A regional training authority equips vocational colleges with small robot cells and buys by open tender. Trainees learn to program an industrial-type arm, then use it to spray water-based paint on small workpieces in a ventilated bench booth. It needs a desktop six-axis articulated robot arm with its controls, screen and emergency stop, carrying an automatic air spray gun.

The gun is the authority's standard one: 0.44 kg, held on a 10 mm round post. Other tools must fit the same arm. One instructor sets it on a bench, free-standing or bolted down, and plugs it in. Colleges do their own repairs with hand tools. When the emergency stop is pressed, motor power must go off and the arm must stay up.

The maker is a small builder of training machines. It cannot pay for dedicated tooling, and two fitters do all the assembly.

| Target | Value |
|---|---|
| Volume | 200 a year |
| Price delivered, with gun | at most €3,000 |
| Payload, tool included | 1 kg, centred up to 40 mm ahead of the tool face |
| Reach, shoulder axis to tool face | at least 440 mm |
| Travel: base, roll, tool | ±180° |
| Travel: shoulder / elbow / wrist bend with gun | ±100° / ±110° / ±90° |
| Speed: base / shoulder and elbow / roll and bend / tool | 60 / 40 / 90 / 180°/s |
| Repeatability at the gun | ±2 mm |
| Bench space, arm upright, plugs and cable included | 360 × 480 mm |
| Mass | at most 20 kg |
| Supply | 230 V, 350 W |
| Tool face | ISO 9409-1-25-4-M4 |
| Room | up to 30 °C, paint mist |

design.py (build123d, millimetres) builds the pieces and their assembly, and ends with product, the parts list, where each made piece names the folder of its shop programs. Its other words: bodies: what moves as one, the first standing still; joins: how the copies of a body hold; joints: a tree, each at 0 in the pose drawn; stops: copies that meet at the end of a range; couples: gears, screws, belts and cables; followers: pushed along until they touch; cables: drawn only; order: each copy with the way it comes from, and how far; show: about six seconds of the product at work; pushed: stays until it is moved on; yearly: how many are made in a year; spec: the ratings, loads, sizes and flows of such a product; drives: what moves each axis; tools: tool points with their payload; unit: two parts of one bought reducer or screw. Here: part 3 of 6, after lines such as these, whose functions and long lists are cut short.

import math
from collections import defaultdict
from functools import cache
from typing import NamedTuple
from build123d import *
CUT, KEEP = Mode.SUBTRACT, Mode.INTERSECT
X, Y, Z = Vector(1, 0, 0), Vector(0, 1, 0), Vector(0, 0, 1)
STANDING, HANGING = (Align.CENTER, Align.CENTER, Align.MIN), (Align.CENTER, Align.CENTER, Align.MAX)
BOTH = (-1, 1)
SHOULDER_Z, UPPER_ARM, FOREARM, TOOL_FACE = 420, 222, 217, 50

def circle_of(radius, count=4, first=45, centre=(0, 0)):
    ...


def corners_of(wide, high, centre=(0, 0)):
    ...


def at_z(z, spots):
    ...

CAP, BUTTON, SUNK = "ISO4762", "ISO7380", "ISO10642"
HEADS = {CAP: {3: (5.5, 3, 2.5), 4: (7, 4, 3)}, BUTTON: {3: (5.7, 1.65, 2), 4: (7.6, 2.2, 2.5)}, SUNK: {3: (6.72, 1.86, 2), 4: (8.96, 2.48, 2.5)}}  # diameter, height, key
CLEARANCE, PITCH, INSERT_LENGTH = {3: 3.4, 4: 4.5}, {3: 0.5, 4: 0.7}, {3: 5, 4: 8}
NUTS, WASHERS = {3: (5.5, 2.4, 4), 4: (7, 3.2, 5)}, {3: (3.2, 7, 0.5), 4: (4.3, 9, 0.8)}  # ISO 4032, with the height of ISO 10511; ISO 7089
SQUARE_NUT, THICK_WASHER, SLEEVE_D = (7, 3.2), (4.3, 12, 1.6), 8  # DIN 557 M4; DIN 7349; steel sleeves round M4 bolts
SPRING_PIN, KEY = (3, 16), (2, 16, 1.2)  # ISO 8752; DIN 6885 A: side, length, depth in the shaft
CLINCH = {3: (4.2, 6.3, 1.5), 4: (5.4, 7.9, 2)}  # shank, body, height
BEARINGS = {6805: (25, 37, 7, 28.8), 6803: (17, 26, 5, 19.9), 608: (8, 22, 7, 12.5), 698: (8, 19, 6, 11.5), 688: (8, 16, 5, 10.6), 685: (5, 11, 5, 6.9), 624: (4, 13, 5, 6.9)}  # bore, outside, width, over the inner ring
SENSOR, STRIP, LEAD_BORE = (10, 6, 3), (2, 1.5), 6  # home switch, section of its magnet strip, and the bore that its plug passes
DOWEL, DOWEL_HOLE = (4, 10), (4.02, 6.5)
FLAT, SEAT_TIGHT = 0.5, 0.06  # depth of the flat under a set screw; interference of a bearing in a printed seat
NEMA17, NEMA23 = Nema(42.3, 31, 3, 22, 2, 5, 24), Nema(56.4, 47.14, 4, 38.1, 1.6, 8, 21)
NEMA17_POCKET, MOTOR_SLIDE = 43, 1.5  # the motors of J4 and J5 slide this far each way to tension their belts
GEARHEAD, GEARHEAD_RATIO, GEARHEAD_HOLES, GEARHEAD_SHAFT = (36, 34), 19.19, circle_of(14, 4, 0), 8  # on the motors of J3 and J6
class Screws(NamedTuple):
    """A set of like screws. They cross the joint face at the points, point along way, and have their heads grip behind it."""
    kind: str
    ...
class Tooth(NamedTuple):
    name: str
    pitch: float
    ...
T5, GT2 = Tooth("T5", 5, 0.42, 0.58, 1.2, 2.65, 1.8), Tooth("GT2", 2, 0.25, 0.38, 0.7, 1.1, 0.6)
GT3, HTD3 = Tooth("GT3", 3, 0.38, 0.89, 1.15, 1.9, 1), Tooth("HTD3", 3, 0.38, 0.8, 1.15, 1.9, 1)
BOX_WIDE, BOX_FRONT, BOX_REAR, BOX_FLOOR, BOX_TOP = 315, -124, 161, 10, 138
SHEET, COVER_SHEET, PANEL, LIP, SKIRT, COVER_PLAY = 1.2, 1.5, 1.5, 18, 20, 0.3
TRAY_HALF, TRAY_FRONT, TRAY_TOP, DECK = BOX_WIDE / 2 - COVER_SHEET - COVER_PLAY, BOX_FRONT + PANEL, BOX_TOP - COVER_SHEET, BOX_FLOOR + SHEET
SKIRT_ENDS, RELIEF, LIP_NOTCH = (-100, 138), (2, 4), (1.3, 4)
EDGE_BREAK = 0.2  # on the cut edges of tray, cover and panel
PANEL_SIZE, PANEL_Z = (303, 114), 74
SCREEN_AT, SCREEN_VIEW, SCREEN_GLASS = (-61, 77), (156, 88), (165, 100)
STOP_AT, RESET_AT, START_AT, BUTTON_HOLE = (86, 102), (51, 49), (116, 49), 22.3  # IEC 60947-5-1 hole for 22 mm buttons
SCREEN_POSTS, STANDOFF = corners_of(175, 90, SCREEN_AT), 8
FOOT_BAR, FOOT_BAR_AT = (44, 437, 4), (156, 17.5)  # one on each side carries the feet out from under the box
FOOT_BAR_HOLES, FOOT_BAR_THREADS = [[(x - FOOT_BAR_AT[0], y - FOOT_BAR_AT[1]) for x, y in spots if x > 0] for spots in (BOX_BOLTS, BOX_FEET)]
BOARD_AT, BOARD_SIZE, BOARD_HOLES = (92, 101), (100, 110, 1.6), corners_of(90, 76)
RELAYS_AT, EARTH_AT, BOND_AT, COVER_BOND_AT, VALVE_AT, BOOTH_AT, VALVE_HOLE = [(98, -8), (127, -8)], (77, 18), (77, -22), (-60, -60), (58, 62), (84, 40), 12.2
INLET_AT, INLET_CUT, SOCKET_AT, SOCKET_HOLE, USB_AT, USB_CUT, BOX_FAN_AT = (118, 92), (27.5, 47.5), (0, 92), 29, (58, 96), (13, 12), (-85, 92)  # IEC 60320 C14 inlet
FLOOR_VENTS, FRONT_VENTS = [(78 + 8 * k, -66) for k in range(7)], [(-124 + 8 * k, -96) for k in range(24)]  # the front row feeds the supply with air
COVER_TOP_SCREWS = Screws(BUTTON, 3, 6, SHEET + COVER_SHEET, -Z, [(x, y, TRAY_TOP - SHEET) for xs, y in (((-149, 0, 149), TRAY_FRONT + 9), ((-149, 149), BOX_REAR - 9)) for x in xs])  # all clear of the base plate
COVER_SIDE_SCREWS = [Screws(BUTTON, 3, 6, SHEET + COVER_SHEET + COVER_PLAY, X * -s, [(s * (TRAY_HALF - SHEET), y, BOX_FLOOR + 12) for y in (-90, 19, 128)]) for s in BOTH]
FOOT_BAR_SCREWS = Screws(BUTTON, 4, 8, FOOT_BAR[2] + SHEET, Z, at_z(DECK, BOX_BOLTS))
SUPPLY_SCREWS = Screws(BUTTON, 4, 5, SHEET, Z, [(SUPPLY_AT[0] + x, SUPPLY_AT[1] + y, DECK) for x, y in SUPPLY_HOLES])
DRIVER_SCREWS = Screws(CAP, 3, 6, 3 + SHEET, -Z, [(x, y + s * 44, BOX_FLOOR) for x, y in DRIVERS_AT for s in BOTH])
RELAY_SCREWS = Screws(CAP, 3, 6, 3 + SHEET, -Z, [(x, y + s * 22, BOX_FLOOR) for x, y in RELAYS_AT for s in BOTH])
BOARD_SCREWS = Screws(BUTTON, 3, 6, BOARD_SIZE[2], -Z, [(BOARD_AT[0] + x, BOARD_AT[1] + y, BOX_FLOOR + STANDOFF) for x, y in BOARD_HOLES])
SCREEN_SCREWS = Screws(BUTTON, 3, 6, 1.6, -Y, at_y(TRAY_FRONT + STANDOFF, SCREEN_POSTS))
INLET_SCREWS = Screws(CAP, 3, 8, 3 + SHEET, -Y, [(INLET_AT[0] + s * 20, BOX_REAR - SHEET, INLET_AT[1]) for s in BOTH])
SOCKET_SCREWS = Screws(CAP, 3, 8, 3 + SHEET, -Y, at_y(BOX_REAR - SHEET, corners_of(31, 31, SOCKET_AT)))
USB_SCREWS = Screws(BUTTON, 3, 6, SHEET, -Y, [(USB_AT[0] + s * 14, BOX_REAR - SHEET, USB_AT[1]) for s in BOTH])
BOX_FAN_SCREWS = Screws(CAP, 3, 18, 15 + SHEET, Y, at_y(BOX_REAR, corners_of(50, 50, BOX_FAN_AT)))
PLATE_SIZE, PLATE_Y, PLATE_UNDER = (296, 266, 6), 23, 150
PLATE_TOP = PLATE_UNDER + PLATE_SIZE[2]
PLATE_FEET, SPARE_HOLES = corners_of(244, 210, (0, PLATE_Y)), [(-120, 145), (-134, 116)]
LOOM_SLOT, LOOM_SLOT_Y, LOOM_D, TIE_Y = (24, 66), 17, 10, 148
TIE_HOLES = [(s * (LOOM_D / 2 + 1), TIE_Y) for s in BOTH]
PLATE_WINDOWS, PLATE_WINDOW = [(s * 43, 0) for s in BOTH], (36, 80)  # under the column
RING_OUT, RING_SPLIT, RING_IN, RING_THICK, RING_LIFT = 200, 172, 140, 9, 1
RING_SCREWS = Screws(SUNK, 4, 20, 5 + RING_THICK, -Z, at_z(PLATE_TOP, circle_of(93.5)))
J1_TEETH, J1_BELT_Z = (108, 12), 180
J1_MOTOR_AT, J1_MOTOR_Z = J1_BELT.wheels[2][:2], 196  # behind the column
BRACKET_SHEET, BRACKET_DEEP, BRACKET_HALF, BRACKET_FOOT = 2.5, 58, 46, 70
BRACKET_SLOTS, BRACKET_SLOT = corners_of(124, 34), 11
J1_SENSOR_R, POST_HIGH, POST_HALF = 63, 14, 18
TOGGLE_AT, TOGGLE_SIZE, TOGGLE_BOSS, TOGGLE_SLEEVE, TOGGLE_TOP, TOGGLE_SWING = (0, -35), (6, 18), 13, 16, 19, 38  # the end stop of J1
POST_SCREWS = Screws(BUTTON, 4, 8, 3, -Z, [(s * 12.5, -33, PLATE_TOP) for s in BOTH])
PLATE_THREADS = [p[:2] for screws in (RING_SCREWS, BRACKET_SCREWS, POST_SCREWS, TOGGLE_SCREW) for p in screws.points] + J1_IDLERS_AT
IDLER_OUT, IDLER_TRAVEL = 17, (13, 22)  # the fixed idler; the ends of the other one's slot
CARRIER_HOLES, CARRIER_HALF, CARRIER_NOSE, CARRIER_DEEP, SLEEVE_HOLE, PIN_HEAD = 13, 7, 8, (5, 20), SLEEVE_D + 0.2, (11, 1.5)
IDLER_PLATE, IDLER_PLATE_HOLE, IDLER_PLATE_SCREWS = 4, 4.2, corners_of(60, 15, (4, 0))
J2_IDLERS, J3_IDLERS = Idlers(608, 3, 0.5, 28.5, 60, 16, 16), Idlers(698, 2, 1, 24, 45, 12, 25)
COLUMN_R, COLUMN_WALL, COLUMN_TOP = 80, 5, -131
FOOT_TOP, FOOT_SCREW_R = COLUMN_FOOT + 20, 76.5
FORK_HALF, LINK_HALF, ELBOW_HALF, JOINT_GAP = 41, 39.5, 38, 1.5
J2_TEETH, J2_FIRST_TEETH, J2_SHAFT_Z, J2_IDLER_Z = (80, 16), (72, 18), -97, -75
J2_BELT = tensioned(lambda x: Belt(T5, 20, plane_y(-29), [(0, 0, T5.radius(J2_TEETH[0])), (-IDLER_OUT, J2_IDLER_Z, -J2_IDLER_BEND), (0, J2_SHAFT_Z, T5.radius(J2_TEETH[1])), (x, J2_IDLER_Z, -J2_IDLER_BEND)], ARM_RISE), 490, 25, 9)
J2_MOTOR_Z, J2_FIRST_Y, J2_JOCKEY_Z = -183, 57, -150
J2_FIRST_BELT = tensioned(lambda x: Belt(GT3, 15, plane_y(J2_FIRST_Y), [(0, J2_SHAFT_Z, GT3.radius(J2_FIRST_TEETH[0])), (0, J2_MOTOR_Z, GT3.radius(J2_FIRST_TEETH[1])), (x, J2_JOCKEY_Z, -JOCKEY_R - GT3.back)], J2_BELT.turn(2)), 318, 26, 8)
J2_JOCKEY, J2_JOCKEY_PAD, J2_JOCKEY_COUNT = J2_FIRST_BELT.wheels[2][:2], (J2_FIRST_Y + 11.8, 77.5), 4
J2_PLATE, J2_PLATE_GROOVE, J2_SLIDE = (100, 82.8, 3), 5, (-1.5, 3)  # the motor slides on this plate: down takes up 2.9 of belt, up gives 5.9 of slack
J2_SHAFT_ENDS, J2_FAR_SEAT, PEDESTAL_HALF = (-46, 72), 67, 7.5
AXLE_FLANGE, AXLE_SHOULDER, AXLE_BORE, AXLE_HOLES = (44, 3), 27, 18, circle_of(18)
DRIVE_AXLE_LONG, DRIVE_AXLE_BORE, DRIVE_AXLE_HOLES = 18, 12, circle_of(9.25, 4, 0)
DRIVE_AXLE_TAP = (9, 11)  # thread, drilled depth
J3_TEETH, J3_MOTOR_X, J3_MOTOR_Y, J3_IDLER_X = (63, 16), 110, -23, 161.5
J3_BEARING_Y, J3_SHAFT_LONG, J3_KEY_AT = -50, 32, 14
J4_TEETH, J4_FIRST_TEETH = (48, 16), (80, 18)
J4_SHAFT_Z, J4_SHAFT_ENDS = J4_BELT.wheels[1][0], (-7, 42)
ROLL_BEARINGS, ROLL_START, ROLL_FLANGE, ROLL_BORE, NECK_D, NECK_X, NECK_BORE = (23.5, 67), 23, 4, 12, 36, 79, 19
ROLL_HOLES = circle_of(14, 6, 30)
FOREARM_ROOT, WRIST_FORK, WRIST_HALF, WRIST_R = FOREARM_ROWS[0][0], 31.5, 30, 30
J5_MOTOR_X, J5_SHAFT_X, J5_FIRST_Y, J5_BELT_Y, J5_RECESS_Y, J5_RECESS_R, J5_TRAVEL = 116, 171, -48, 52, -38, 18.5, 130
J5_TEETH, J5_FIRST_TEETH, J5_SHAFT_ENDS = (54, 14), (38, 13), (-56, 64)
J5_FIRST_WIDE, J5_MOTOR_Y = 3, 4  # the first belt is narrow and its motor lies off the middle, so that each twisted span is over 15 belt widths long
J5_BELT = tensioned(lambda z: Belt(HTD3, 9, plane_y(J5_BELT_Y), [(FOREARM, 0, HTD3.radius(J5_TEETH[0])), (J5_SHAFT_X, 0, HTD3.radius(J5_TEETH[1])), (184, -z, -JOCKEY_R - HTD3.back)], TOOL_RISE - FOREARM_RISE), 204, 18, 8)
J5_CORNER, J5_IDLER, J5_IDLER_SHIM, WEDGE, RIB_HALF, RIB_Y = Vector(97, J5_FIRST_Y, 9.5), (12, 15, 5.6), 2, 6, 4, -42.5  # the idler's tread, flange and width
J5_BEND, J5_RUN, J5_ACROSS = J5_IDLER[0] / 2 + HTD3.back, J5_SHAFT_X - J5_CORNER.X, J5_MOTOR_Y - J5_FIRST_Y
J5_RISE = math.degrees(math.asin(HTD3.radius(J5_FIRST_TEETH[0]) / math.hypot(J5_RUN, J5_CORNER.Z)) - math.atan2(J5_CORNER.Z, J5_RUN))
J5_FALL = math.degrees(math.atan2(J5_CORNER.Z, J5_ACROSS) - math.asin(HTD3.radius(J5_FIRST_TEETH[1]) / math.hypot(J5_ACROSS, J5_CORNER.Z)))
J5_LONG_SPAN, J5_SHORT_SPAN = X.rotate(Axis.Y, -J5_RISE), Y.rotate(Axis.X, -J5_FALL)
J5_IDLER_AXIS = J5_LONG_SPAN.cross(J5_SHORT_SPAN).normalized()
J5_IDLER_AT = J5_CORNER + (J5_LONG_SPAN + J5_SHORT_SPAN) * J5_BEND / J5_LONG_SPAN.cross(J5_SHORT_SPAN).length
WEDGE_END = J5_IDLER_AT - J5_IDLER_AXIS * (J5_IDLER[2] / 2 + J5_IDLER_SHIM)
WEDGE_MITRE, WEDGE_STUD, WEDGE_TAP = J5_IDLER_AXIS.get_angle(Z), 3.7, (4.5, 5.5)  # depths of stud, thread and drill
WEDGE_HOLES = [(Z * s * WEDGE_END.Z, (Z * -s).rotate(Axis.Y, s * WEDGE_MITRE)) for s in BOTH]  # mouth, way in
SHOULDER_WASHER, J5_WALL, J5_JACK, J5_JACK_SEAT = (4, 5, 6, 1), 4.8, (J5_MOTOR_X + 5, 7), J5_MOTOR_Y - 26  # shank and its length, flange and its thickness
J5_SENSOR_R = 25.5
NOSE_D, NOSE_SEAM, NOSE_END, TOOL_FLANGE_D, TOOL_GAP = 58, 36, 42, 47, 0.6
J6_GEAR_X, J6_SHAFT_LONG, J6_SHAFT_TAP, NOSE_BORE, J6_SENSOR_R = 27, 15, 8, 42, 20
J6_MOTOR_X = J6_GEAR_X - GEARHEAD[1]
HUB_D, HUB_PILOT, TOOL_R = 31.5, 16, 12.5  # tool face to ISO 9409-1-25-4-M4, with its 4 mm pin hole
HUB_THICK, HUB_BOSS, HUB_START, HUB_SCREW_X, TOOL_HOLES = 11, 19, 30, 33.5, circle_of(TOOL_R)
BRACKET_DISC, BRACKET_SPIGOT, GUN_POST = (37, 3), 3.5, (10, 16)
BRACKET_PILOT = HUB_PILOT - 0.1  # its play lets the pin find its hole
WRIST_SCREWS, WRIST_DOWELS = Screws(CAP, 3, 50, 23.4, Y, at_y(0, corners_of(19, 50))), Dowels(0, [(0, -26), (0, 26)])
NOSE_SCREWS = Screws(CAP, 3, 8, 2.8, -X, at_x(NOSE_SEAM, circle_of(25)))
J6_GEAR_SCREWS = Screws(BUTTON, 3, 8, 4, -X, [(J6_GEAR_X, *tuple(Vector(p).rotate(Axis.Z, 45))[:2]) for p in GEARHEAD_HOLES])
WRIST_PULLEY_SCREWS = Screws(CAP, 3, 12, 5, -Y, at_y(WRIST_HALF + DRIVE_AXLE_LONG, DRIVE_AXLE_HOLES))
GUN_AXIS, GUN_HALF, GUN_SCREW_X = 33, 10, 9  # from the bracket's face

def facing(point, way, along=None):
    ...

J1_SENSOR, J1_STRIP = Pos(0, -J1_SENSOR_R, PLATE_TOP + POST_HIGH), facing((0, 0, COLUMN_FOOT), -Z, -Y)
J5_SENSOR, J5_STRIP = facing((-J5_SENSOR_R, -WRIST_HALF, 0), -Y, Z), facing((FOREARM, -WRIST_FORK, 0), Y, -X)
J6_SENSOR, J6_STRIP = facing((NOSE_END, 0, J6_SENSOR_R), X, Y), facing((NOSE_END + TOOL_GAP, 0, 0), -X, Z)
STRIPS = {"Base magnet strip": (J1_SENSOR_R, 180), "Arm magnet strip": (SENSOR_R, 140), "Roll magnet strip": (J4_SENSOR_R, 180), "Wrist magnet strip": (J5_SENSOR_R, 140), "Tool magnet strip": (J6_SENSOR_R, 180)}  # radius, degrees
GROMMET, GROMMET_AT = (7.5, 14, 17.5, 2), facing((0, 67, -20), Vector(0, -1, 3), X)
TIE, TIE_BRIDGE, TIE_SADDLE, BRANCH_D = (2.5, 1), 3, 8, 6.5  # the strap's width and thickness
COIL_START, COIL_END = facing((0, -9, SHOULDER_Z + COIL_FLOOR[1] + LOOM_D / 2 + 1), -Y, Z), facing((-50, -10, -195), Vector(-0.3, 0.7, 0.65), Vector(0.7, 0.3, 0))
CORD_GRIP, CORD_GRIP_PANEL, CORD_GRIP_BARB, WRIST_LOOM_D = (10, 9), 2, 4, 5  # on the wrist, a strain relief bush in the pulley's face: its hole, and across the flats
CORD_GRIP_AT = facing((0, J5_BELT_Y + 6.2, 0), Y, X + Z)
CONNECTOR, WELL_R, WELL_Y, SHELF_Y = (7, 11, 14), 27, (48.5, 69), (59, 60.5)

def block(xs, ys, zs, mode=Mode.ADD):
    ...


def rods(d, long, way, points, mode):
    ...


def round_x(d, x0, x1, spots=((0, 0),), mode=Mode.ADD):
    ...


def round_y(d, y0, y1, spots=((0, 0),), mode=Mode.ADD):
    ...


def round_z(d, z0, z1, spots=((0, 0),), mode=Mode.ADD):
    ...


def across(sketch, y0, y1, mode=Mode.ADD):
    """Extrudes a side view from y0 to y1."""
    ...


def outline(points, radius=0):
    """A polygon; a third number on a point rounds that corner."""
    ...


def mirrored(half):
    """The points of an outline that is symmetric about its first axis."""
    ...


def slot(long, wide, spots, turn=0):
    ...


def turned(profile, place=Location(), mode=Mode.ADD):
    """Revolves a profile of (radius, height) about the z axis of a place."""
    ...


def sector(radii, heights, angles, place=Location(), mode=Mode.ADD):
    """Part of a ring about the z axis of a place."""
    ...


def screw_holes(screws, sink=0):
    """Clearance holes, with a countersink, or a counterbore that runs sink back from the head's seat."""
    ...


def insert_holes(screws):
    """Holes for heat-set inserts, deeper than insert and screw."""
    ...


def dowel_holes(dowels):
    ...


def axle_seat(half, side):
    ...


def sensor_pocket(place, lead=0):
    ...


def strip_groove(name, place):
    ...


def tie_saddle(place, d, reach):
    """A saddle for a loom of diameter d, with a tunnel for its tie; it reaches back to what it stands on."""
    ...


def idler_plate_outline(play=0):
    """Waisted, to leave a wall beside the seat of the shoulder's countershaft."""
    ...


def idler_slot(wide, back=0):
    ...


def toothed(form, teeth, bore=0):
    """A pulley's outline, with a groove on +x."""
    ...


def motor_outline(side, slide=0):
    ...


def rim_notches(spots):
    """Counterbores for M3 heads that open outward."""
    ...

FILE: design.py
@cache
def wrist_housing():
    with BuildPart() as wrist:
        round_y(2 * WRIST_R, -WRIST_HALF, WRIST_HALF)
        chamfer(wrist.edges().filter_by(GeomType.CIRCLE), 1)
        turned([(0, 0), (NOSE_D / 2, 0), (NOSE_D / 2, NOSE_SEAM - 0.3), (NOSE_D / 2 - 0.3, NOSE_SEAM), (0, NOSE_SEAM)], facing((0, 0, 0), X))
        extrude(Plane.YZ.offset(J6_MOTOR_X + 0.3) * motor_outline(NEMA17_POCKET), amount=-30, mode=CUT)
        block((-35, -19), (-NEMA17_POCKET / 2, NEMA17_POCKET / 2), (-35, 35), CUT)
        block((-35, -14), (-9, 9), (-35, 35), CUT)  # notches for the motor's plug
        round_x(GEARHEAD[0] + 0.4, J6_MOTOR_X, J6_GEAR_X, mode=CUT)
        round_x(NEMA17.pilot + 0.2, J6_GEAR_X, NOSE_SEAM, mode=CUT)
        round_x(NOSE_BORE, J6_GEAR_X + J6_GEAR_SCREWS.grip, NOSE_SEAM, mode=CUT)
        block((HUB_SCREW_X - 2.3, NOSE_SEAM), (-2.3, 2.3), (0, -NOSE_D), CUT)  # the key reaches the hub's set screw
        block((-20, NOSE_SEAM), (-3, 3), (17.5, 22.6), CUT)  # the leads of home switch and earth are laid in here
        screw_holes(J6_GEAR_SCREWS)
        insert_holes(NOSE_SCREWS)
        round_y(CLEARANCE[3], -WRIST_HALF, WRIST_HALF, [(x, z) for x, _, z in WRIST_SCREWS.points], CUT)
        dowel_holes(WRIST_DOWELS)
        for s in BOTH:
            axle_seat(WRIST_HALF, s)
    return wrist.part


def make_wrist_body():
    """The half on the drive axle."""
    with BuildPart() as half:
        add(wrist_housing())
        block((-40, 40), (0, 40), (-40, 40), KEEP)
        block((-35, DRIVE_AXLE_BORE / 2), (0, WRIST_HALF - AXLE_FLANGE[1]), (-5.5, 5.5), CUT)  # the loom's way from the axle to the motor's back
        for x, _, z in WRIST_SCREWS.points:  # notches that hold the nuts by their flats
            with Locations(facing((x, WRIST_SCREWS.grip, z), Y, (x, 0, z))):
                block((-3.3, 8), [s * (NUTS[3][0] / 2 + 0.1) for s in BOTH], (0, 10), CUT)
    return half.part


def make_wrist_cover():
    with BuildPart() as half:
        add(wrist_housing())
        block((-40, 40), (0, -40), (-40, 40), KEEP)
        across(rim_notches([(x, z) for x, _, z in WRIST_SCREWS.points]), -WRIST_SCREWS.grip, -WRIST_HALF, CUT)
        sensor_pocket(J5_SENSOR, 9)
        block((-J5_SENSOR_R, -20), (-WRIST_HALF, SENSOR[2] - WRIST_HALF), [s * (SENSOR[0] + 0.3) / 2 for s in BOTH], CUT)
        block((-35, -J5_SENSOR_R), (-25.5, 0), (-LEAD_BORE / 2, LEAD_BORE / 2), CUT)  # its lead comes out behind the motor
    return half.part


def make_nose_ring():
    r, bore, spigot = NOSE_D / 2, HUB_D / 2 + 0.4, NOSE_BORE / 2 - 0.1
    with BuildPart() as ring:
        turned([(bore, NOSE_SEAM), (spigot - 2, NOSE_SEAM), (spigot - 2, NOSE_SEAM - 1.5), (spigot - 0.4, NOSE_SEAM - 1.5), (spigot, NOSE_SEAM - 1.1), (spigot, NOSE_SEAM),
                (r - 0.3, NOSE_SEAM), (r, NOSE_SEAM + 0.3), (r, NOSE_END - 1), (r - 1, NOSE_END), (bore, NOSE_END)], facing((0, 0, 0), X))
        extrude(Plane.YZ.offset(NOSE_SEAM + NOSE_SCREWS.grip) * rim_notches([p[1:] for p in NOSE_SCREWS.points]), amount=5, mode=CUT)
        screw_holes(NOSE_SCREWS)
        sensor_pocket(J6_SENSOR, 8)
    return ring.part


def flatted(d, flats):
    with BuildSketch() as shape:
        Circle(d / 2)
        Rectangle(d + 1, flats, mode=KEEP)
    return shape.sketch


def make_wrist_pulley():
    """Its outer side has no flange: the belt is hooked over the pinion, whose flanges guide it, and slid on sideways."""
    rim, back, end, face = HTD3.radius(J5_TEETH[0]), J5_BELT_Y - J5_BELT.wide / 2 - 0.5, WRIST_HALF + DRIVE_AXLE_LONG, CORD_GRIP_AT.position.Y
    with BuildPart() as pulley:
        turned([(12.6, back - 1), (rim + 1.2, back - 1), (rim + 1.2, back), (rim - 3, back), (rim - 3, face), (0, face), (0, end), (12.6, end)], facing((0, 0, 0), Y))
        screw_holes(WRIST_PULLEY_SCREWS, 6)
        extrude(CORD_GRIP_AT * flatted(*CORD_GRIP), amount=end - face, mode=CUT)
        with Locations(CORD_GRIP_AT):  # room for the barbs of the strain relief bush
            block((-6.2, 6.2), [s * (CORD_GRIP_BARB / 2 + 0.3) for s in BOTH], (end - face, -CORD_GRIP_PANEL), CUT)
        across(toothed(HTD3, J5_TEETH[0], 40), back, face)
        turned([(rim - 1, face), (rim, face - 1), (rim, face)], facing((0, 0, 0), Y), CUT)
    return pulley.part

def make_tool_flange():
    """A collar on the tool hub that carries the magnet strip; the tool's load passes it by."""
    r, bore, back = TOOL_FLANGE_D / 2, HUB_D / 2 + 0.05, NOSE_END + TOOL_GAP
    with BuildPart() as flange:
        turned([(bore + 0.4, back), (r, back), (r, TOOL_FACE - 1.2), (r - 1, TOOL_FACE - 0.2), (bore, TOOL_FACE - 0.2), (bore, back + 0.4)], facing((0, 0, 0), X))
        strip_groove("Tool magnet strip", J6_STRIP)
    return flange.part


def make_sensor_post():
    """Carries the base's home switch, the two cheeks that the stop toggle falls against, and the arm that holds the coil's fixed end in the hole of the column's floor"""
    foot, (wide, long) = POST_SCREWS.grip, TOGGLE_SIZE
    half = [(8, -J1_SENSOR_R - 5), (8, 4 - J1_SENSOR_R), (POST_HALF, 9 - J1_SENSOR_R), (POST_HALF, TOGGLE_AT[1] - 3)]
    root, saddle = TOGGLE_AT[1] + 8, COIL_START.position.Y - TIE_SADDLE / 2
    arm = [(root, 0), (root + TIE_SADDLE, 0), (root + TIE_SADDLE, foot), (saddle + TIE_SADDLE, 17), (saddle + TIE_SADDLE, 19), (saddle, 19), (root, 7)]
    with BuildPart() as post:
        extrude(outline(half + [(-x, y) for x, y in half[::-1]]), amount=POST_HIGH, dir=Z)
        block((-POST_HALF, POST_HALF), (TOGGLE_AT[1] - 5, root), (0, foot))
        extrude(Plane.YZ * outline(arm), amount=LOOM_D / 2, both=True)
        tie_saddle(Pos(0, 0, -PLATE_TOP) * COIL_START, LOOM_D, 12)
        sector((1, long + 1), (foot, POST_HIGH), (-90 - TOGGLE_SWING, TOGGLE_SWING - 90), Pos(*TOGGLE_AT), CUT)
        with Locations(*[Pos(*TOGGLE_AT) * Rot(0, 0, s * TOGGLE_SWING) for s in BOTH]):
            block((-wide / 2, wide / 2), (-long - 1, 0), (foot, POST_HIGH), CUT)
        round_z(TOGGLE_BOSS + 0.6, foot, POST_HIGH, [TOGGLE_AT], CUT)
        round_z(SLEEVE_HOLE, 0, foot, [TOGGLE_AT], CUT)
        sensor_pocket(Pos(0, 0, -PLATE_TOP) * J1_SENSOR)
        block((0, 9), (-J1_SENSOR_R - 1.7, 1.7 - J1_SENSOR_R), (POST_HIGH - SENSOR[2], POST_HIGH), CUT)
        round_z(CLEARANCE[4], 0, foot, [p[:2] for p in POST_SCREWS.points], CUT)
    return post.part


def make_stop_toggle():
    """The column's lug throws it against a cheek of the sensor post, which stops J1 just past half a turn either way"""
    heights = (POST_SCREWS.grip, TOGGLE_SLEEVE - 0.2)
    with BuildPart() as toggle:
        round_z(TOGGLE_BOSS, *heights)
        block([s * TOGGLE_SIZE[0] / 2 for s in BOTH], (-TOGGLE_SIZE[1], 0), (heights[0], TOGGLE_TOP))
        round_z(TOGGLE_BOSS + 0.5, heights[1], TOGGLE_TOP, mode=CUT)  # its washer lies sunk, clear of the column's floor
        round_z(SLEEVE_HOLE, *heights, mode=CUT)
    return toggle.part


def make_idler_wedge():
    """A square bar through the forearm's rib; its mitred ends lean the two idlers of the wrist's first belt"""
    lean = WEDGE / 2 * math.tan(math.radians(WEDGE_MITRE))
    with BuildPart() as wedge:
        across(outline(mirrored([(s * WEDGE / 2, WEDGE_END.Z - s * lean) for s in BOTH])), -WEDGE / 2, WEDGE / 2)
        for mouth, way in WEDGE_HOLES:
            for d, deep in zip((3, 3 - PITCH[3]), WEDGE_TAP):
                rods(d, deep, way, [mouth], CUT)
    return wedge.part


# ================================================================ turned pieces
def axle_profile(long):
    """The outside from the journal's end to the flange's back; z = 0 is the link's side."""
    journal = BEARINGS[6805][0] / 2
    return [(journal - 0.5, long), (journal, long - 0.5), (journal, JOINT_GAP), (AXLE_SHOULDER / 2, JOINT_GAP), (AXLE_SHOULDER / 2, 0), (AXLE_FLANGE[0] / 2, 0), (AXLE_FLANGE[0] / 2, 0.3 - AXLE_FLANGE[1]), (AXLE_FLANGE[0] / 2 - 0.3, -AXLE_FLANGE[1])]


def hollow(profile, bore):
    turned([(bore / 2, profile[0][1]), *profile, (bore / 2, profile[-1][1])])


STUB_AXLE, DRIVE_AXLE = axle_profile(JOINT_GAP + 7.5), axle_profile(DRIVE_AXLE_LONG)
ROLL_SHOULDER, ROLL_CLIP, ROLL_FLAT = NECK_X - ROLL_BEARINGS[1] - 5, NECK_X - ROLL_BEARINGS[1], (29.5, 36.5)
SMALL_JOURNAL, SMALL_SHOULDER, ROLL_GROOVE, HUB_BORE = BEARINGS[6803][0] / 2, 9.5, (16.2, 1.1), GEARHEAD_SHAFT + 0.02
ROLL_SHAFT = [(SMALL_JOURNAL - 0.5, NECK_X - ROLL_START), (SMALL_JOURNAL, NECK_X - ROLL_START - 0.5), (SMALL_JOURNAL, ROLL_SHOULDER), (SMALL_SHOULDER, ROLL_SHOULDER), (SMALL_SHOULDER, ROLL_FLANGE),
              (NECK_D / 2, ROLL_FLANGE), (NECK_D / 2, 0), (NECK_BORE / 2, 0), (NECK_BORE / 2, -1.6), (NECK_BORE / 2 - 0.4, -2)]
HUB_LONG, HUB_RECESS = TOOL_FACE - HUB_START, TOOL_FACE - J6_GEAR_X - J6_SHAFT_LONG
TOOL_HUB = [(HUB_BOSS / 2 - 0.5, HUB_LONG), (HUB_BOSS / 2, HUB_LONG - 0.5), (HUB_BOSS / 2, HUB_THICK), (HUB_D / 2, HUB_THICK), (HUB_D / 2, 0.4), (HUB_D / 2 - 0.4, 0)]
BRACKET_BACK, BRACKET_PIN, BRACKET_PIN_HOLE = -BRACKET_DISC[1] - BRACKET_SPIGOT, (-TOOL_R, 0), DOWEL[0] - 0.02
GUN_BRACKET = [(GUN_POST[0] / 2 - 0.5, GUN_POST[1]), (GUN_POST[0] / 2 - 0.02, GUN_POST[1] - 0.5), (GUN_POST[0] / 2 - 0.02, 0), (BRACKET_DISC[0] / 2, 0), (BRACKET_DISC[0] / 2, -BRACKET_DISC[1]),
               (BRACKET_PILOT / 2, -BRACKET_DISC[1]), (BRACKET_PILOT / 2, BRACKET_BACK + 0.4), (BRACKET_PILOT / 2 - 0.4, BRACKET_BACK)]
FLAT_LONG = 7
# Countershafts: diameter, ends, the middle of each flat, and the cross holes for spring pins.
J2_COUNTERSHAFT, J4_COUNTERSHAFT, J5_COUNTERSHAFT = (8, J2_SHAFT_ENDS, (), (-14.5, 45)), (5, J4_SHAFT_ENDS, (-4, 36), ()), (5, J5_SHAFT_ENDS, (-53, 61), ())


def flanged_axle(profile, bore):
    hollow(profile, bore)
    screw_holes(Screws(SUNK, 3, 8, AXLE_FLANGE[1], -Z, at_z(-AXLE_FLANGE[1], AXLE_HOLES)))


def make_stub_axle():
    with BuildPart() as axle:
        flanged_axle(STUB_AXLE, AXLE_BORE)
    return axle.part


def make_drive_axle():
    with BuildPart() as axle:
        flanged_axle(DRIVE_AXLE, DRIVE_AXLE_BORE)
        round_z(3, DRIVE_AXLE_LONG, DRIVE_AXLE_LONG - DRIVE_AXLE_TAP[0], DRIVE_AXLE_HOLES, CUT)
        round_z(2.5, DRIVE_AXLE_LONG, DRIVE_AXLE_LONG - DRIVE_AXLE_TAP[1], DRIVE_AXLE_HOLES, CUT)
    return axle.part


def make_roll_shaft():
    with BuildPart() as shaft:
        hollow(ROLL_SHAFT, ROLL_BORE)
        root, flank = ROLL_GROOVE[0] / 2, ROLL_CLIP + ROLL_GROOVE[1]
        turned([(root, ROLL_CLIP), (9, ROLL_CLIP), (9, flank), (root, flank)], mode=CUT)  # DIN 471 groove for 17
        block((-9, 9), (SMALL_JOURNAL - FLAT, 9), ROLL_FLAT, CUT)
        screw_holes(Screws(SUNK, 3, 8, ROLL_FLANGE, -Z, at_z(0, ROLL_HOLES)))
    return shaft.part


def make_tool_hub():
    r = HUB_PILOT / 2
    with BuildPart() as hub:
        hollow(TOOL_HUB, HUB_BORE)
        turned([(0, 0), (r + 0.3, 0), (r, 0.3), (r, HUB_RECESS), (0, HUB_RECESS)], mode=CUT)
        round_z(4, 0, HUB_THICK, TOOL_HOLES, CUT)
        round_z(DOWEL_HOLE[0], 0, HUB_THICK, [(0, TOOL_R)], CUT)
        round_y(4, 0, -HUB_BOSS, [(0, TOOL_FACE - HUB_SCREW_X)], CUT)
    return hub.part


def make_gun_bracket():
    with BuildPart() as bracket:
        hollow(GUN_BRACKET, 0)
        block((-6, 6), (GUN_POST[0] / 2 - FLAT, 6), (GUN_SCREW_X - FLAT_LONG / 2, GUN_SCREW_X + FLAT_LONG / 2), CUT)
        screw_holes(Screws(SUNK, 4, 12, BRACKET_DISC[1], -Z, at_z(-BRACKET_DISC[1], TOOL_HOLES)))
        round_z(BRACKET_PIN_HOLE, 0, -BRACKET_DISC[1], [BRACKET_PIN], CUT)
    return bracket.part


def idler_pin_profile(row):
    r, long = BEARINGS[row.bearing][0] / 2 - 0.01, row.count * BEARINGS[row.bearing][2] - 0.3
    return [(r - 0.5, long), (r, long - 0.5), (r, 0), (PIN_HEAD[0] / 2, 0), (PIN_HEAD[0] / 2, 0.2 - PIN_HEAD[1]), (PIN_HEAD[0] / 2 - 0.2, -PIN_HEAD[1])]


def idler_pin(row):
    """Lines the bearings up. The bolt through it clamps their inner rings on metal with 3.5 kN, which would tip at 20 N m; the shoulder's belt gives 7 at most."""
    with BuildPart() as pin:
        hollow(idler_pin_profile(row), CLEARANCE[4])
        screw_holes(Screws(SUNK, 4, 45, PIN_HEAD[1], Z, [(0, 0, 0)]))
    return pin.part


def make_shoulder_idler_pin():
    return idler_pin(J2_IDLERS)


def make_elbow_idler_pin():
    return idler_pin(J3_IDLERS)


def countershaft(d, ends, flats, holes):
    with BuildPart() as shaft:
        round_z(d, *ends)
        chamfer(shaft.edges().filter_by(GeomType.CIRCLE), 0.4)
        for z in flats:
            block((d / 2 - FLAT, d), (-d, d), (z - FLAT_LONG / 2, z + FLAT_LONG / 2), CUT)
        for z in holes:
            round_x(SPRING_PIN[0], -d, d, [(0, z)], CUT)
    return shaft.part


def make_shoulder_countershaft():
    return countershaft(*J2_COUNTERSHAFT)


def make_roll_countershaft():
    return countershaft(*J4_COUNTERSHAFT)


def make_wrist_countershaft():
    return countershaft(*J5_COUNTERSHAFT)


# ================================================================ plate and sheet
def base_plate_outline():
    with BuildSketch() as shape:
        with Locations((0, PLATE_Y)):
            RectangleRounded(*PLATE_SIZE[:2], 14)
        add(slot(LOOM_SLOT[1], LOOM_SLOT[0], [(0, LOOM_SLOT_Y)], 90), mode=CUT)
        add(slot(PLATE_WINDOW[1], PLATE_WINDOW[0], PLATE_WINDOWS, 90), mode=CUT)
    return shape.sketch


def make_base_plate():
    with BuildPart() as plate:
        extrude(base_plate_outline(), amount=PLATE_SIZE[2])
        round_z(4, 0, PLATE_SIZE[2], PLATE_THREADS, CUT)
        round_z(CLEARANCE[4], 0, PLATE_SIZE[2], SPARE_HOLES + TIE_HOLES, CUT)
        screw_holes(Screws(SUNK, 4, 25, PLATE_SIZE[2], -Z, at_z(0, PLATE_FEET)))
    return plate.part


def idler_plate_blank():
    with BuildSketch() as blank:
        add(idler_plate_outline())
        add(idler_slot(IDLER_PLATE_HOLE), mode=CUT)
        with Locations((-IDLER_OUT, 0)):
            Circle(IDLER_PLATE_HOLE / 2, mode=CUT)
    return blank.sketch


def make_idler_plate():
    """The belt pushes its two idlers apart; this plate ties them together, so that the print carries only the difference"""
    with BuildPart() as plate:
        extrude(idler_plate_blank(), amount=IDLER_PLATE, dir=Z)
        screw_holes(Screws(SUNK, 3, 8, IDLER_PLATE, Z, at_z(IDLER_PLATE, IDLER_PLATE_SCREWS)))
    return plate.part


def make_shoulder_motor_plate():
    """The motor is clamped on metal, and its heat is spread over the plate, whose edges alone touch the prints. The belt draws it up against the shoulder's floor"""
    travel = J2_SLIDE[1] - J2_SLIDE[0]
    with BuildPart() as plate:
        with BuildSketch():
            with Locations((0, COLUMN_TOP - J2_PLATE[1] / 2)):
                RectangleRounded(*J2_PLATE[:2], 1.5)
            with Locations((0, J2_MOTOR_Z + sum(J2_SLIDE) / 2)):  # NEMA 23 face, slotted
                SlotCenterToCenter(travel, NEMA23.pilot + 0.3, rotation=90, mode=CUT)
                with GridLocations(NEMA23.holes, NEMA23.holes, 2, 2):
                    SlotCenterToCenter(travel, CLEARANCE[4], rotation=90, mode=CUT)
            with Locations(J2_JOCKEY):  # carries the tip of the idler's bolt
                Circle(IDLER_PLATE_HOLE / 2, mode=CUT)
        extrude(amount=J2_PLATE[2])
    return plate.part


def make_motor_bracket():
    t, high = BRACKET_SHEET, J1_MOTOR_Z - PLATE_TOP
    top = [(BRACKET_FOOT, t), (BRACKET_HALF, t, t), (BRACKET_HALF, high, 2 * t)]
    under = [(BRACKET_HALF - t, high - t, t), (BRACKET_HALF - t, 0, 2 * t), (BRACKET_FOOT, 0)]
    with BuildPart() as bracket:
        across(outline(under + top + [(-p[0], *p[1:]) for p in (under + top)[::-1]]), -BRACKET_DEEP / 2, BRACKET_DEEP / 2)
        round_z(NEMA23.pilot + 0.3, high - t, high, mode=CUT)  # NEMA 23 face
        round_z(CLEARANCE[4], high - t, high, corners_of(NEMA23.holes, NEMA23.holes), CUT)
        extrude(slot(BRACKET_SLOT, CLEARANCE[4], BRACKET_SLOTS, 90), amount=t, mode=CUT)  # it slides back to tension the belt
    return bracket.part


def rounds(d, spots):
    with Locations(*spots):
        Circle(d / 2)


def tray_floor_holes():
    with BuildSketch() as holes:
        for screws, d in ((FOOT_BAR_SCREWS, CLINCH[4][0]), (SUPPLY_SCREWS, CLEARANCE[4]), (DRIVER_SCREWS, CLINCH[3][0]), (RELAY_SCREWS, CLINCH[3][0]), (BOARD_SCREWS, CLINCH[3][0])):
            rounds(d, [p[:2] for p in screws.points])
        rounds(4, [EARTH_AT, BOND_AT])
        add(slot(50, 4, FLOOR_VENTS, 90))
        add(slot(36, 4, FRONT_VENTS, 90))
    return holes.sketch


def tray_front_holes():
    with BuildSketch() as holes:
        with Locations(SCREEN_AT):
            RectangleRounded(SCREEN_GLASS[0] + 1, SCREEN_GLASS[1] + 1, 0.6)
        rounds(CLINCH[3][0], SCREEN_POSTS)
        rounds(BUTTON_HOLE, [STOP_AT, RESET_AT, START_AT])
    return holes.sketch


def tray_rear_holes():
    with BuildSketch() as holes:
        for at, size in ((INLET_AT, INLET_CUT), (USB_AT, USB_CUT)):
            with Locations(at):
                RectangleRounded(*size, 1)
        rounds(SOCKET_HOLE, [SOCKET_AT])
        rounds(VALVE_HOLE, [VALVE_AT, BOOTH_AT])
        rounds(CLINCH[3][0], [(x, z) for screws in (INLET_SCREWS, SOCKET_SCREWS, BOX_FAN_SCREWS) for x, _, z in screws.points])
        rounds(CLEARANCE[3], [(x, z) for x, _, z in USB_SCREWS.points])
        for k, long in enumerate((34, 46, 54, 56, 54, 46, 34)):  # the fan's grille
            add(slot(long, 4, [(BOX_FAN_AT[0], BOX_FAN_AT[1] + 7 * (k - 3))]))
    return holes.sketch


def break_edges(sheet, thickness):
    """Breaks the outline and the cut-outs on both faces. Round holes keep their sharp edge, which clinch nuts need."""
    through = {e for e in sheet.edges() if abs(e.length - thickness) < 0.001}
    cut_faces = [face for face in sheet.faces() if set(face.edges()) & through]
    chamfer([e for face in cut_faces for e in face.edges() if e not in through and not e.is_closed], EDGE_BREAK)


def make_box_tray():
    t, front, rear = SHEET, TRAY_FRONT, BOX_REAR
    with BuildPart() as tray:
        section = outline([(front + LIP, TRAY_TOP), (front, TRAY_TOP, 2 * t), (front, BOX_FLOOR, 2 * t), (rear, BOX_FLOOR, 2 * t), (rear, TRAY_TOP, 2 * t), (rear - LIP, TRAY_TOP),
                           (rear - LIP, TRAY_TOP - t), (rear - t, TRAY_TOP - t, t), (rear - t, DECK, t), (front + t, DECK, t), (front + t, TRAY_TOP - t, t), (front + LIP, TRAY_TOP - t)])
        extrude(Plane.YZ * section, amount=TRAY_HALF, both=True)
        for s, screws in zip(BOTH, COVER_SIDE_SCREWS):  # skirts, with a relief at each end
            block((s * (TRAY_HALF - RELIEF[1]), s * TRAY_HALF), (SKIRT_ENDS[0] - RELIEF[0], SKIRT_ENDS[1] + RELIEF[0]), (BOX_FLOOR, DECK), CUT)
            skirt = [(RELIEF[1], BOX_FLOOR), (0, BOX_FLOOR, 2 * t), (0, BOX_FLOOR + SKIRT), (t, BOX_FLOOR + SKIRT), (t, DECK, t), (RELIEF[1], DECK)]
            across(outline([(s * (TRAY_HALF - p[0]), *p[1:]) for p in skirt]), *SKIRT_ENDS)
            rods(CLINCH[3][0], -t, screws.way, screws.points, CUT)
            block((s * (TRAY_HALF - LIP_NOTCH[0]), s * TRAY_HALF), (front, rear), (TRAY_TOP - LIP_NOTCH[1], TRAY_TOP), CUT)  # clears the cover's bend
        rods(CLINCH[3][0], t, Z, COVER_TOP_SCREWS.points, CUT)
        extrude(Pos(0, 0, BOX_FLOOR) * tray_floor_holes(), amount=t, mode=CUT)
        across(tray_front_holes(), front, front + t, CUT)
        across(tray_rear_holes(), rear, rear - t, CUT)
        break_edges(tray, t)
    return tray.part


def make_foot_bar():
    """Screwed under one side of the box; a foot is screwed to each end"""
    wide, long, thick = FOOT_BAR
    with BuildPart() as bar:
        with BuildSketch():
            RectangleRounded(wide, long, 8)
        extrude(amount=thick)
        round_z(CLEARANCE[4], 0, thick, FOOT_BAR_HOLES, CUT)
        round_z(4, 0, thick, FOOT_BAR_THREADS, CUT)
    return bar.part


def make_box_cover():
    t, half = COVER_SHEET, BOX_WIDE / 2
    side = [(half, BOX_TOP, 2 * t), (half, BOX_FLOOR), (half - t, BOX_FLOOR), (half - t, TRAY_TOP, t)]
    with BuildPart() as cover:
        across(outline(side + [(-p[0], *p[1:]) for p in side[::-1]]), BOX_FRONT, BOX_REAR)
        for screws in (COVER_TOP_SCREWS, *COVER_SIDE_SCREWS):
            screw_holes(screws)
        round_z(CLINCH[4][0], TRAY_TOP, BOX_TOP, PLATE_FEET, CUT)
        round_z(4, TRAY_TOP, BOX_TOP, [COVER_BOND_AT], CUT)
        break_edges(cover, t)
    return cover.part


def front_panel_blank():
    with BuildSketch() as blank:
        with Locations((0, PANEL_Z)):
            RectangleRounded(*PANEL_SIZE, 2.5)
        with Locations(SCREEN_AT):
            RectangleRounded(*SCREEN_VIEW, 0.8, mode=CUT)
        with Locations(STOP_AT, RESET_AT, START_AT):
            Circle(BUTTON_HOLE / 2, mode=CUT)
    return blank.sketch


def make_front_panel():
    with BuildPart() as panel:
        extrude(front_panel_blank(), amount=PANEL)
        break_edges(panel, PANEL)
    return panel.part


def make_controller_board():
    with BuildPart() as board:
        with BuildSketch():
            Rectangle(*BOARD_SIZE[:2])
            with Locations(*BOARD_HOLES):
                Circle(1.6, mode=CUT)
        extrude(amount=BOARD_SIZE[2])
    return board.part


# ================================================================ bought: standard parts
def hexagon(across_flats, z0, z1, mode=Mode.ADD):
    with BuildSketch() as shape:
        RegularPolygon(across_flats / 2, 6, major_radius=False)
    extrude(Pos(0, 0, z0) * shape.sketch, amount=z1 - z0, mode=mode)


def make_screw(kind, d, length):
    head, high, key = HEADS[kind][d]
    with BuildPart() as screw:
        top = {CAP: [(d / 2, 0), (head / 2, 0), (head / 2, high * 0.9), (head / 2 - high * 0.1, high), (0, high)],
               BUTTON: [(d / 2, 0), (head / 2, 0), (head / 2, high * 0.2), (head * 0.4, high * 0.6), (key * 0.65, high), (0, high)],
               SUNK: [(d / 2, -high), (head / 2, 0), (0, 0)]}[kind]
        turned([(0, -length), (d * 0.38, -length), (d / 2, d * 0.12 - length), *top])
        hexagon(key, top[-1][1], top[-1][1] - high * 0.55, CUT)
    return screw.part


def make_set_screw(d, length):
    with BuildPart() as screw:
        round_z(d, 0, -length)
        hexagon(d / 2, 0, -length * 0.4, CUT)
    return screw.part


def make_ring(bore, outside, high):
    with BuildPart() as ring:
        round_z(outside, 0, high)
        if bore:
            round_z(bore, 0, high, mode=CUT)
    return ring.part


def make_nut(d, locking=False):
    flats, high, over_nylon = NUTS[d]
    with BuildPart() as nut:
        hexagon(flats, 0, high)
        if locking:
            turned([(0, high), (flats * 0.47, high), (flats * 0.47, over_nylon, 0.5), (0, over_nylon)])
        round_z(d, 0, over_nylon, mode=CUT)
    return nut.part


def make_square_nut():
    with BuildPart() as nut:
        Box(SQUARE_NUT[0], *SQUARE_NUT, align=STANDING)
        round_z(4, 0, SQUARE_NUT[1], mode=CUT)
    return nut.part


def make_spring_pin():
    d, long = SPRING_PIN
    with BuildPart() as pin:
        Cylinder(d / 2, long)
        Cylinder(d / 2 - 0.6, long, mode=CUT)
        block((0, d), (-0.15, 0.15), (-long, long), CUT)
    return pin.part


def make_key():
    with BuildPart() as key:
        extrude(slot(KEY[1], KEY[0], [(0, 0)]), amount=KEY[0])
    return key.part


def make_clinch_nut(d):
    shank, body, high = CLINCH[d]
    with BuildPart() as nut:
        turned([(d / 2, -0.9), (shank / 2, -0.9), (shank / 2, 0), (body / 2, 0), (body / 2, high), (d / 2, high)])
    return nut.part


def make_bearing(number, ring=""):
    bore, outside, wide, inner = BEARINGS[number]
    return make_ring(inner + 0.1 if ring == "outer" else bore, inner if ring == "inner" else outside, wide)


def make_circlip():
    with BuildPart() as clip:  # DIN 471, 17 x 1
        round_z(19.8, 0, 1, [(-0.5, 0)])
        round_z(4, 0, 1, [(10, s * 2.8) for s in BOTH])
        round_z(16.2, 0, 1, mode=CUT)
        round_z(1.7, 0, 1, [(10.2, s * 2.8) for s in BOTH], CUT)
        block((0, 13), (-0.9, 0.9), (0, 1), CUT)
    return clip.part


def make_loom_bush():
    r, end = AXLE_BORE / 2 - 0.05, -STUB_AXLE[0][1] - AXLE_FLANGE[1] - 0.2
    with BuildPart() as bush:
        turned([(r - 0.9, end - 1.8), (r - 0.2, end - 1.8), (r + 0.5, end - 0.3), (r + 0.5, end), (r, end), (r, 0), (r + 1.5, 0), (r + 1.5, 1.2), (r - 0.9, 1.2, 1.1)])
        with PolarLocations(r, 6):
            block((-2, 2), (-0.6, 0.6), (-3, end - 2), CUT)
    return bush.part


def make_loom_connector():
    with BuildPart() as pair:  # plug and socket, mated
        Box(*CONNECTOR)
        block((CONNECTOR[0] / 2 - 1, CONNECTOR[0]), (-2, 2), (-4, 4), CUT)  # the latch lies in here
    return pair.part


def make_cord_grip():
    r, barb = CORD_GRIP[0] / 2, -CORD_GRIP_PANEL
    with BuildPart() as grip:
        extrude(flatted(13, 11.4), amount=5.6)
        extrude(flatted(CORD_GRIP[0] - 0.1, CORD_GRIP[1] - 0.1), amount=-8.4)
        for s in BOTH:
            across(outline([(s * (r - 1), barb), (s * (r + 0.4), barb), (s * (r - 1), barb - 5)]), -CORD_GRIP_BARB / 2, CORD_GRIP_BARB / 2)
        round_z(WRIST_LOOM_D, -9, 6, mode=CUT)
        block((-0.6, 0.6), (-r, r), (-9, 0), CUT)
    return grip.part


def make_shoulder_washer():
    shank, long, flange, thick = SHOULDER_WASHER
    with BuildPart() as washer:
        hollow([(shank / 2, 0), (shank / 2, long), (flange / 2, long), (flange / 2, long + thick)], 3.1)
    return washer.part


def make_anchor_tie(d):
    r, under = d / 2, -d / 2 - TIE_BRIDGE
    with BuildPart() as tie:
        for out, mode in ((TIE[1], Mode.ADD), (0, CUT)):
            extrude(outline(mirrored([(under - out, r + out), (r + out, r + out, r + out - 0.1)])), amount=TIE[0] / 2, both=True, mode=mode)
        block((-r, 3.6 - r), (r, r + 4.5), (-2.3, 2.3))
    return tie.part


def make_slot_grommet():
    with BuildPart() as grommet:
        for more, z0, z1, mode in ((4, -1, 0, Mode.ADD), (0, 0, PLATE_SIZE[2], Mode.ADD), (4, PLATE_SIZE[2], PLATE_SIZE[2] + 1, Mode.ADD), (-3, -1, PLATE_SIZE[2] + 1, CUT)):
            extrude(Pos(0, 0, z0) * slot(LOOM_SLOT[1] + more, LOOM_SLOT[0] + more, [(0, 0)], 90), amount=z1 - z0, mode=mode)
    return grommet.part


def make_loom_grommet():
    bore, groove, outside, web = (size / 2 for size in GROMMET)
    with BuildPart() as grommet:
        turned(mirrored([(bore, web + 1.5), (outside, web + 1.5, 1), (outside, web), (groove, web)]))
    return grommet.part


def make_loom_tie():
    r, top = LOOM_D / 2, PLATE_SIZE[2]
    with BuildPart() as tie:
        for out, mode in ((1, Mode.ADD), (0, CUT)):
            across(outline([(r + out, top + out), (-r - out, top + out), (-r - out, -LOOM_D - out, r + out - 0.1), (r + out, -LOOM_D - out, r + out - 0.1)]), -1.25, 1.25, mode)
        block((r, r + 4.5), (-2.3, 2.3), (top, top + 3.6))
    return tie.part


def make_rubber_foot(d, high, recess):
    with BuildPart() as foot:
        turned([(d / 2, 0), (d / 2 - 1.5, -high, 1.5), *([(4.5, -high), (4.5, -2.8), (2.15, -2.8), (2.15, 0)] if recess else [(3.3, -high), (3.3, 0)])])
    return foot.part


# ================================================================ bought: drives
class Pulley(NamedTuple):
    """Without a hub, its set screws lie under the teeth. A wheel without flanges takes its belt from the side."""
    form: Tooth
    teeth: int
    belt: float
    bore: float
    flange: float
    hub: float
    hub_long: float = 6
    held_by: str = "set screws"

    def screw_z(self):
        return self.belt / 2 + 1.5 + self.hub_long / 2 if self.hub_long else 0

    def screw(self):
        return 3 if self.bore < 8 else 4

    def screw_ways(self):
        return () if self.held_by == "cross pin" else (X, Y)

    def grams(self):
        return round((self.flange**2 * (self.belt + 4) if self.flange else 4 * self.form.radius(self.teeth) ** 2 * (self.belt + 2)) / 520)

PULLEYS = {
    "Pulley T5 12": Pulley(T5, J1_TEETH[1], 10, 8, 21, 16),
    "Pulley T5 16 wide": Pulley(T5, J2_TEETH[1], J2_BELT.wide, 8, 29, 18, held_by="cross pin"),
    "Pulley T5 16": Pulley(T5, J3_TEETH[1], 10, 8, 29, 18, held_by="key"),
    "Pulley GT3 72": Pulley(GT3, J2_FIRST_TEETH[0], J2_FIRST_BELT.wide, 8, 0, 20, held_by="cross pin"),
    "Pulley GT3 48": Pulley(GT3, J4_TEETH[0], 9, 17, 49, 27, 8),
    "Pulley GT3 18": Pulley(GT3, J2_FIRST_TEETH[1], J2_FIRST_BELT.wide, 8, 21, 16),
    "Pulley GT3 16": Pulley(GT3, J4_TEETH[1], 9, 5, 18, 12, 0),
    "Pulley HTD3 38": Pulley(HTD3, J5_FIRST_TEETH[0], J5_FIRST_WIDE, 5, 37, 31, 4),
    "Pulley HTD3 14": Pulley(HTD3, J5_TEETH[1], 9, 5, 17, 15),
    "Pulley HTD3 13": Pulley(HTD3, J5_FIRST_TEETH[1], J5_FIRST_WIDE, 5, 15, 13),
    "Pulley GT2 80": Pulley(GT2, J4_FIRST_TEETH[0], 6, 5, 53, 16),
    "Pulley GT2 18": Pulley(GT2, J4_FIRST_TEETH[1], 6, 5, 15, 14),
}


def make_pulley(name):
    """The belt runs in z = 0; set screws lie along x and y, a cross pin or keyway along x."""
    p = PULLEYS[name]
    face = p.belt / 2 + 0.5
    with BuildPart() as pulley:
        if p.hub_long:
            round_z(p.hub, face, face + 1 + p.hub_long)
            chamfer(pulley.edges().group_by(Axis.Z)[-1], 0.3)
        extrude(toothed(p.form, p.teeth), amount=face, both=True)
        if p.flange:
            for s in BOTH:
                round_z(p.flange, s * face, s * (face + 1))
        round_z(p.bore, -20, 20, mode=CUT)
        for way in p.screw_ways():
            rods(p.screw(), p.hub, way, [way * (p.bore / 2 - 1) + Z * p.screw_z()], CUT)
        if p.held_by == "cross pin":
            round_x(SPRING_PIN[0], -p.hub, p.hub, [(0, p.screw_z())], CUT)
        if p.held_by == "key":
            block((0, p.bore / 2 + 1), (-KEY[0] / 2, KEY[0] / 2), (-20, 20), CUT)  # DIN 6885
    return pulley.part


def make_belt(belt):
    form, edges = belt.form, []
    flank = [(-form.root / 2, 0), (-form.tip / 2, form.high), (form.tip / 2, form.high), (form.root / 2, 0)]
    teeth = Wire.make_polygon([belt.point(s + along, -form.land - deep) for s in belt.teeth() for along, deep in flank])
    for k, (wheel, (_, wrap, span)) in enumerate(zip(belt.wheels, belt.wraps())):
        on, middle, off, end = [belt.point(belt.length(k) + s, form.back) for s in (0, wheel[2] * wrap / 2, wheel[2] * wrap, wheel[2] * wrap + span)]
        edges += [Edge.make_three_point_arc(on, middle, off), Edge.make_line(off, end)]
    with BuildPart() as loop:
        extrude(Pos(0, 0, -belt.wide / 2) * Face(Wire(edges), [teeth]), amount=belt.wide, dir=Z)
    return loop.part


def make_quarter_turn_belt():
    """From the countershaft's pulley over two idlers to the motor's, with a quarter twist in each span. Its teeth are left off"""
    large, small = (HTD3.radius(n) for n in J5_FIRST_TEETH)
    half, pinion = J5_FIRST_WIDE / 2, Vector(J5_CORNER.X, J5_MOTOR_Y)
    off_large, on_small = J5_LONG_SPAN.cross(Y), X.cross(J5_SHORT_SPAN)  # where the belt's back looks
    on_idler, off_idler = J5_IDLER_AXIS.cross(J5_LONG_SPAN), J5_SHORT_SPAN.cross(J5_IDLER_AXIS)

    def section(at, back, run):
        return Face(Wire.make_polygon([at + back * h + back.cross(run) * w for h, w in [(-HTD3.land, -half), (HTD3.back, -half), (HTD3.back, half), (-HTD3.land, half)]]))

    def twist(start, end, back, back_at_end):
        about = Axis((0, 0, 0), back.cross(back_at_end))
        return [section(start + (end - start) * f, back.rotate(about, back.get_angle(back_at_end) * f), (end - start).normalized()) for f in (0, 0.25, 0.5, 0.75, 1)]

    long_span = twist(Vector(J5_SHAFT_X, J5_FIRST_Y) + off_large * large, J5_IDLER_AT - on_idler * J5_BEND, off_large, on_idler)
    short_span = twist(J5_IDLER_AT - off_idler * J5_BEND, pinion + on_small * small, off_idler, on_small)
    with BuildPart() as belt:
        loft(long_span)
        revolve(long_span[-1], Axis(J5_IDLER_AT, -J5_IDLER_AXIS), on_idler.get_angle(off_idler))
        loft(short_span)
        mirror(about=Plane.XY)
        revolve(long_span[0], Axis((J5_SHAFT_X, 0, 0), Y), 180 + 2 * J5_RISE)
        revolve(short_span[-1], Axis(pinion, -X), 180 - 2 * J5_FALL)
    return belt.part


def make_flanged_idler():
    tread, flange, wide = (size / 2 for size in J5_IDLER)
    with BuildPart() as idler:
        turned(mirrored([(1.5, wide), (flange, wide), (flange, wide - 0.7), (tread, wide - 0.9)]))
    return idler.part


def make_stepper(nema, long, corner_socket=False):
    """The case: its face is z = 0, and its keyed socket lies at +x, or on the corner beside it."""
    with BuildPart() as case:
        extrude(motor_outline(nema.side - 0.4), amount=-long)
        for z in (0, 9 - long):
            extrude(Pos(0, 0, z) * motor_outline(nema.side), amount=-9)
        round_z(nema.pilot, 0, nema.pilot_high)
        round_z(nema.shaft + 0.1, nema.pilot_high, -8, mode=CUT)
        round_z(nema.thread, 0, -4.5 if nema.thread == 3 else -8, corners_of(nema.holes, nema.holes), CUT)
        round_z(5, -long, 1.2 - long, [(0, 0), *corners_of(nema.holes, nema.holes)], CUT)
        with Locations(Rot(0, 0, -45) * facing((25.7, 0, 2 - long), -Z, X) if corner_socket else facing((nema.side / 2 + 4, 0, 5 - long), X, Z)):
            Box(6, 11, 5, align=HANGING)
            Box(4.4, 9.4, 2, align=HANGING, mode=CUT)
    return case.part


def make_motor_shaft(d, long):
    with BuildPart() as shaft:
        round_z(d, -7.9, long)
        chamfer(shaft.edges().group_by(Axis.Z)[-1], 0.3)
        block((d / 2 - FLAT, d), (-d, d), (4, min(long, 24)), CUT)
    return shaft.part


KEY_SEAT = facing((GEARHEAD_SHAFT / 2 - KEY[2], 0, J3_KEY_AT), X, Z)


def make_j3_output_shaft():
    with BuildPart() as shaft:
        round_z(GEARHEAD_SHAFT, -7.9, J3_SHAFT_LONG)
        chamfer(shaft.edges().group_by(Axis.Z)[-1], 0.3)
        add(KEY_SEAT * make_key(), mode=CUT)
    return shaft.part


def make_j6_output_shaft():
    with BuildPart() as shaft:
        add(make_motor_shaft(GEARHEAD_SHAFT, J6_SHAFT_LONG))
        round_z(4, J6_SHAFT_LONG, J6_SHAFT_LONG - J6_SHAFT_TAP, mode=CUT)
    return shaft.part


def make_gearhead():
    with BuildPart() as case:
        round_z(GEARHEAD[0], 0, -GEARHEAD[1])
        round_z(NEMA17.pilot, 0, NEMA17.pilot_high)
        round_z(NEMA17.pilot, -GEARHEAD[1], NEMA17.pilot_high - GEARHEAD[1], mode=CUT)
        round_z(GEARHEAD_SHAFT + 0.1, NEMA17.pilot_high, -GEARHEAD[1], mode=CUT)
        round_z(3, 0, -6, GEARHEAD_HOLES, CUT)
    return case.part


def make_turntable_outer_ring():
    with BuildPart() as ring:
        round_z(RING_OUT, 0, RING_THICK)
        chamfer(ring.edges().filter_by(GeomType.CIRCLE), 0.7)
        round_z(RING_SPLIT + 0.1, 0, RING_THICK, mode=CUT)
        round_y(5.5, -RING_OUT / 2, 4 - RING_OUT / 2, [(0, RING_THICK / 2)], CUT)  # the balls' filling plug
        screw_holes(Screws(SUNK, 4, 20, RING_THICK, -Z, [(x, y, 0) for x, y, _ in RING_SCREWS.points]))
    return ring.part


def make_turntable_inner_ring():
    with BuildPart() as ring:
        add(make_ring(RING_IN, RING_SPLIT, RING_THICK))
        screw_holes(Screws(SUNK, 4, 35, RING_THICK, Z, at_z(RING_THICK, circle_of(FOOT_SCREW_R))))
    return ring.part


def make_home_switch():
    with BuildPart() as switch:
        Box(*SENSOR, align=HANGING)
    return switch.part


def make_magnet_strip(name):
    radius, angle = STRIPS[name]
    with BuildPart() as strip:
        sector([radius + s * STRIP[0] / 2 for s in BOTH], (-STRIP[1], 0), (0, angle))
    return strip.part


# ================================================================ bought: electrics
def make_fan_frame(side, deep, holes):
    with BuildPart() as frame:
        with BuildSketch():
            RectangleRounded(side, side, 3)
            Circle(side / 2 - 1.3, mode=CUT)
        extrude(amount=deep)
        round_z(side / 2, 0, 2)
        with PolarLocations(0, 4):
            block((0, side / 2 - 0.5), (-1, 1), (0, 2))
        round_z(3.5, 0, deep, corners_of(holes, holes), CUT)
    return frame.part


def make_fan_rotor(side, deep):
    with BuildPart() as rotor:
        round_z(side / 2, 2, deep - 0.5)
        with PolarLocations(side * 0.33, 7), Locations(Pos(0, 0, deep / 2 + 1) * Rot(35, 0, 0)):
            Box(side * 0.22, side * 0.22, 0.8)
    return rotor.part


def make_screen_glass():
    with BuildPart() as glass:
        Box(*SCREEN_GLASS, STANDOFF, align=STANDING)
    return glass.part


def make_screen_board():
    with BuildPart() as board:
        Box(182, 104, SCREEN_SCREWS.grip, align=HANGING)
        round_z(3.2, 0, -2, [(x - SCREEN_AT[0], z - SCREEN_AT[1]) for x, z in SCREEN_POSTS], CUT)
        block((60, 76), (-3, 3), (-1, -8))
    return board.part


def make_button_barrel():
    with BuildPart() as barrel:
        turned([(0, -14), (11, -14), (11, 0), (14.75, 0), (14.75, 8), (0, 8)])
    return barrel.part
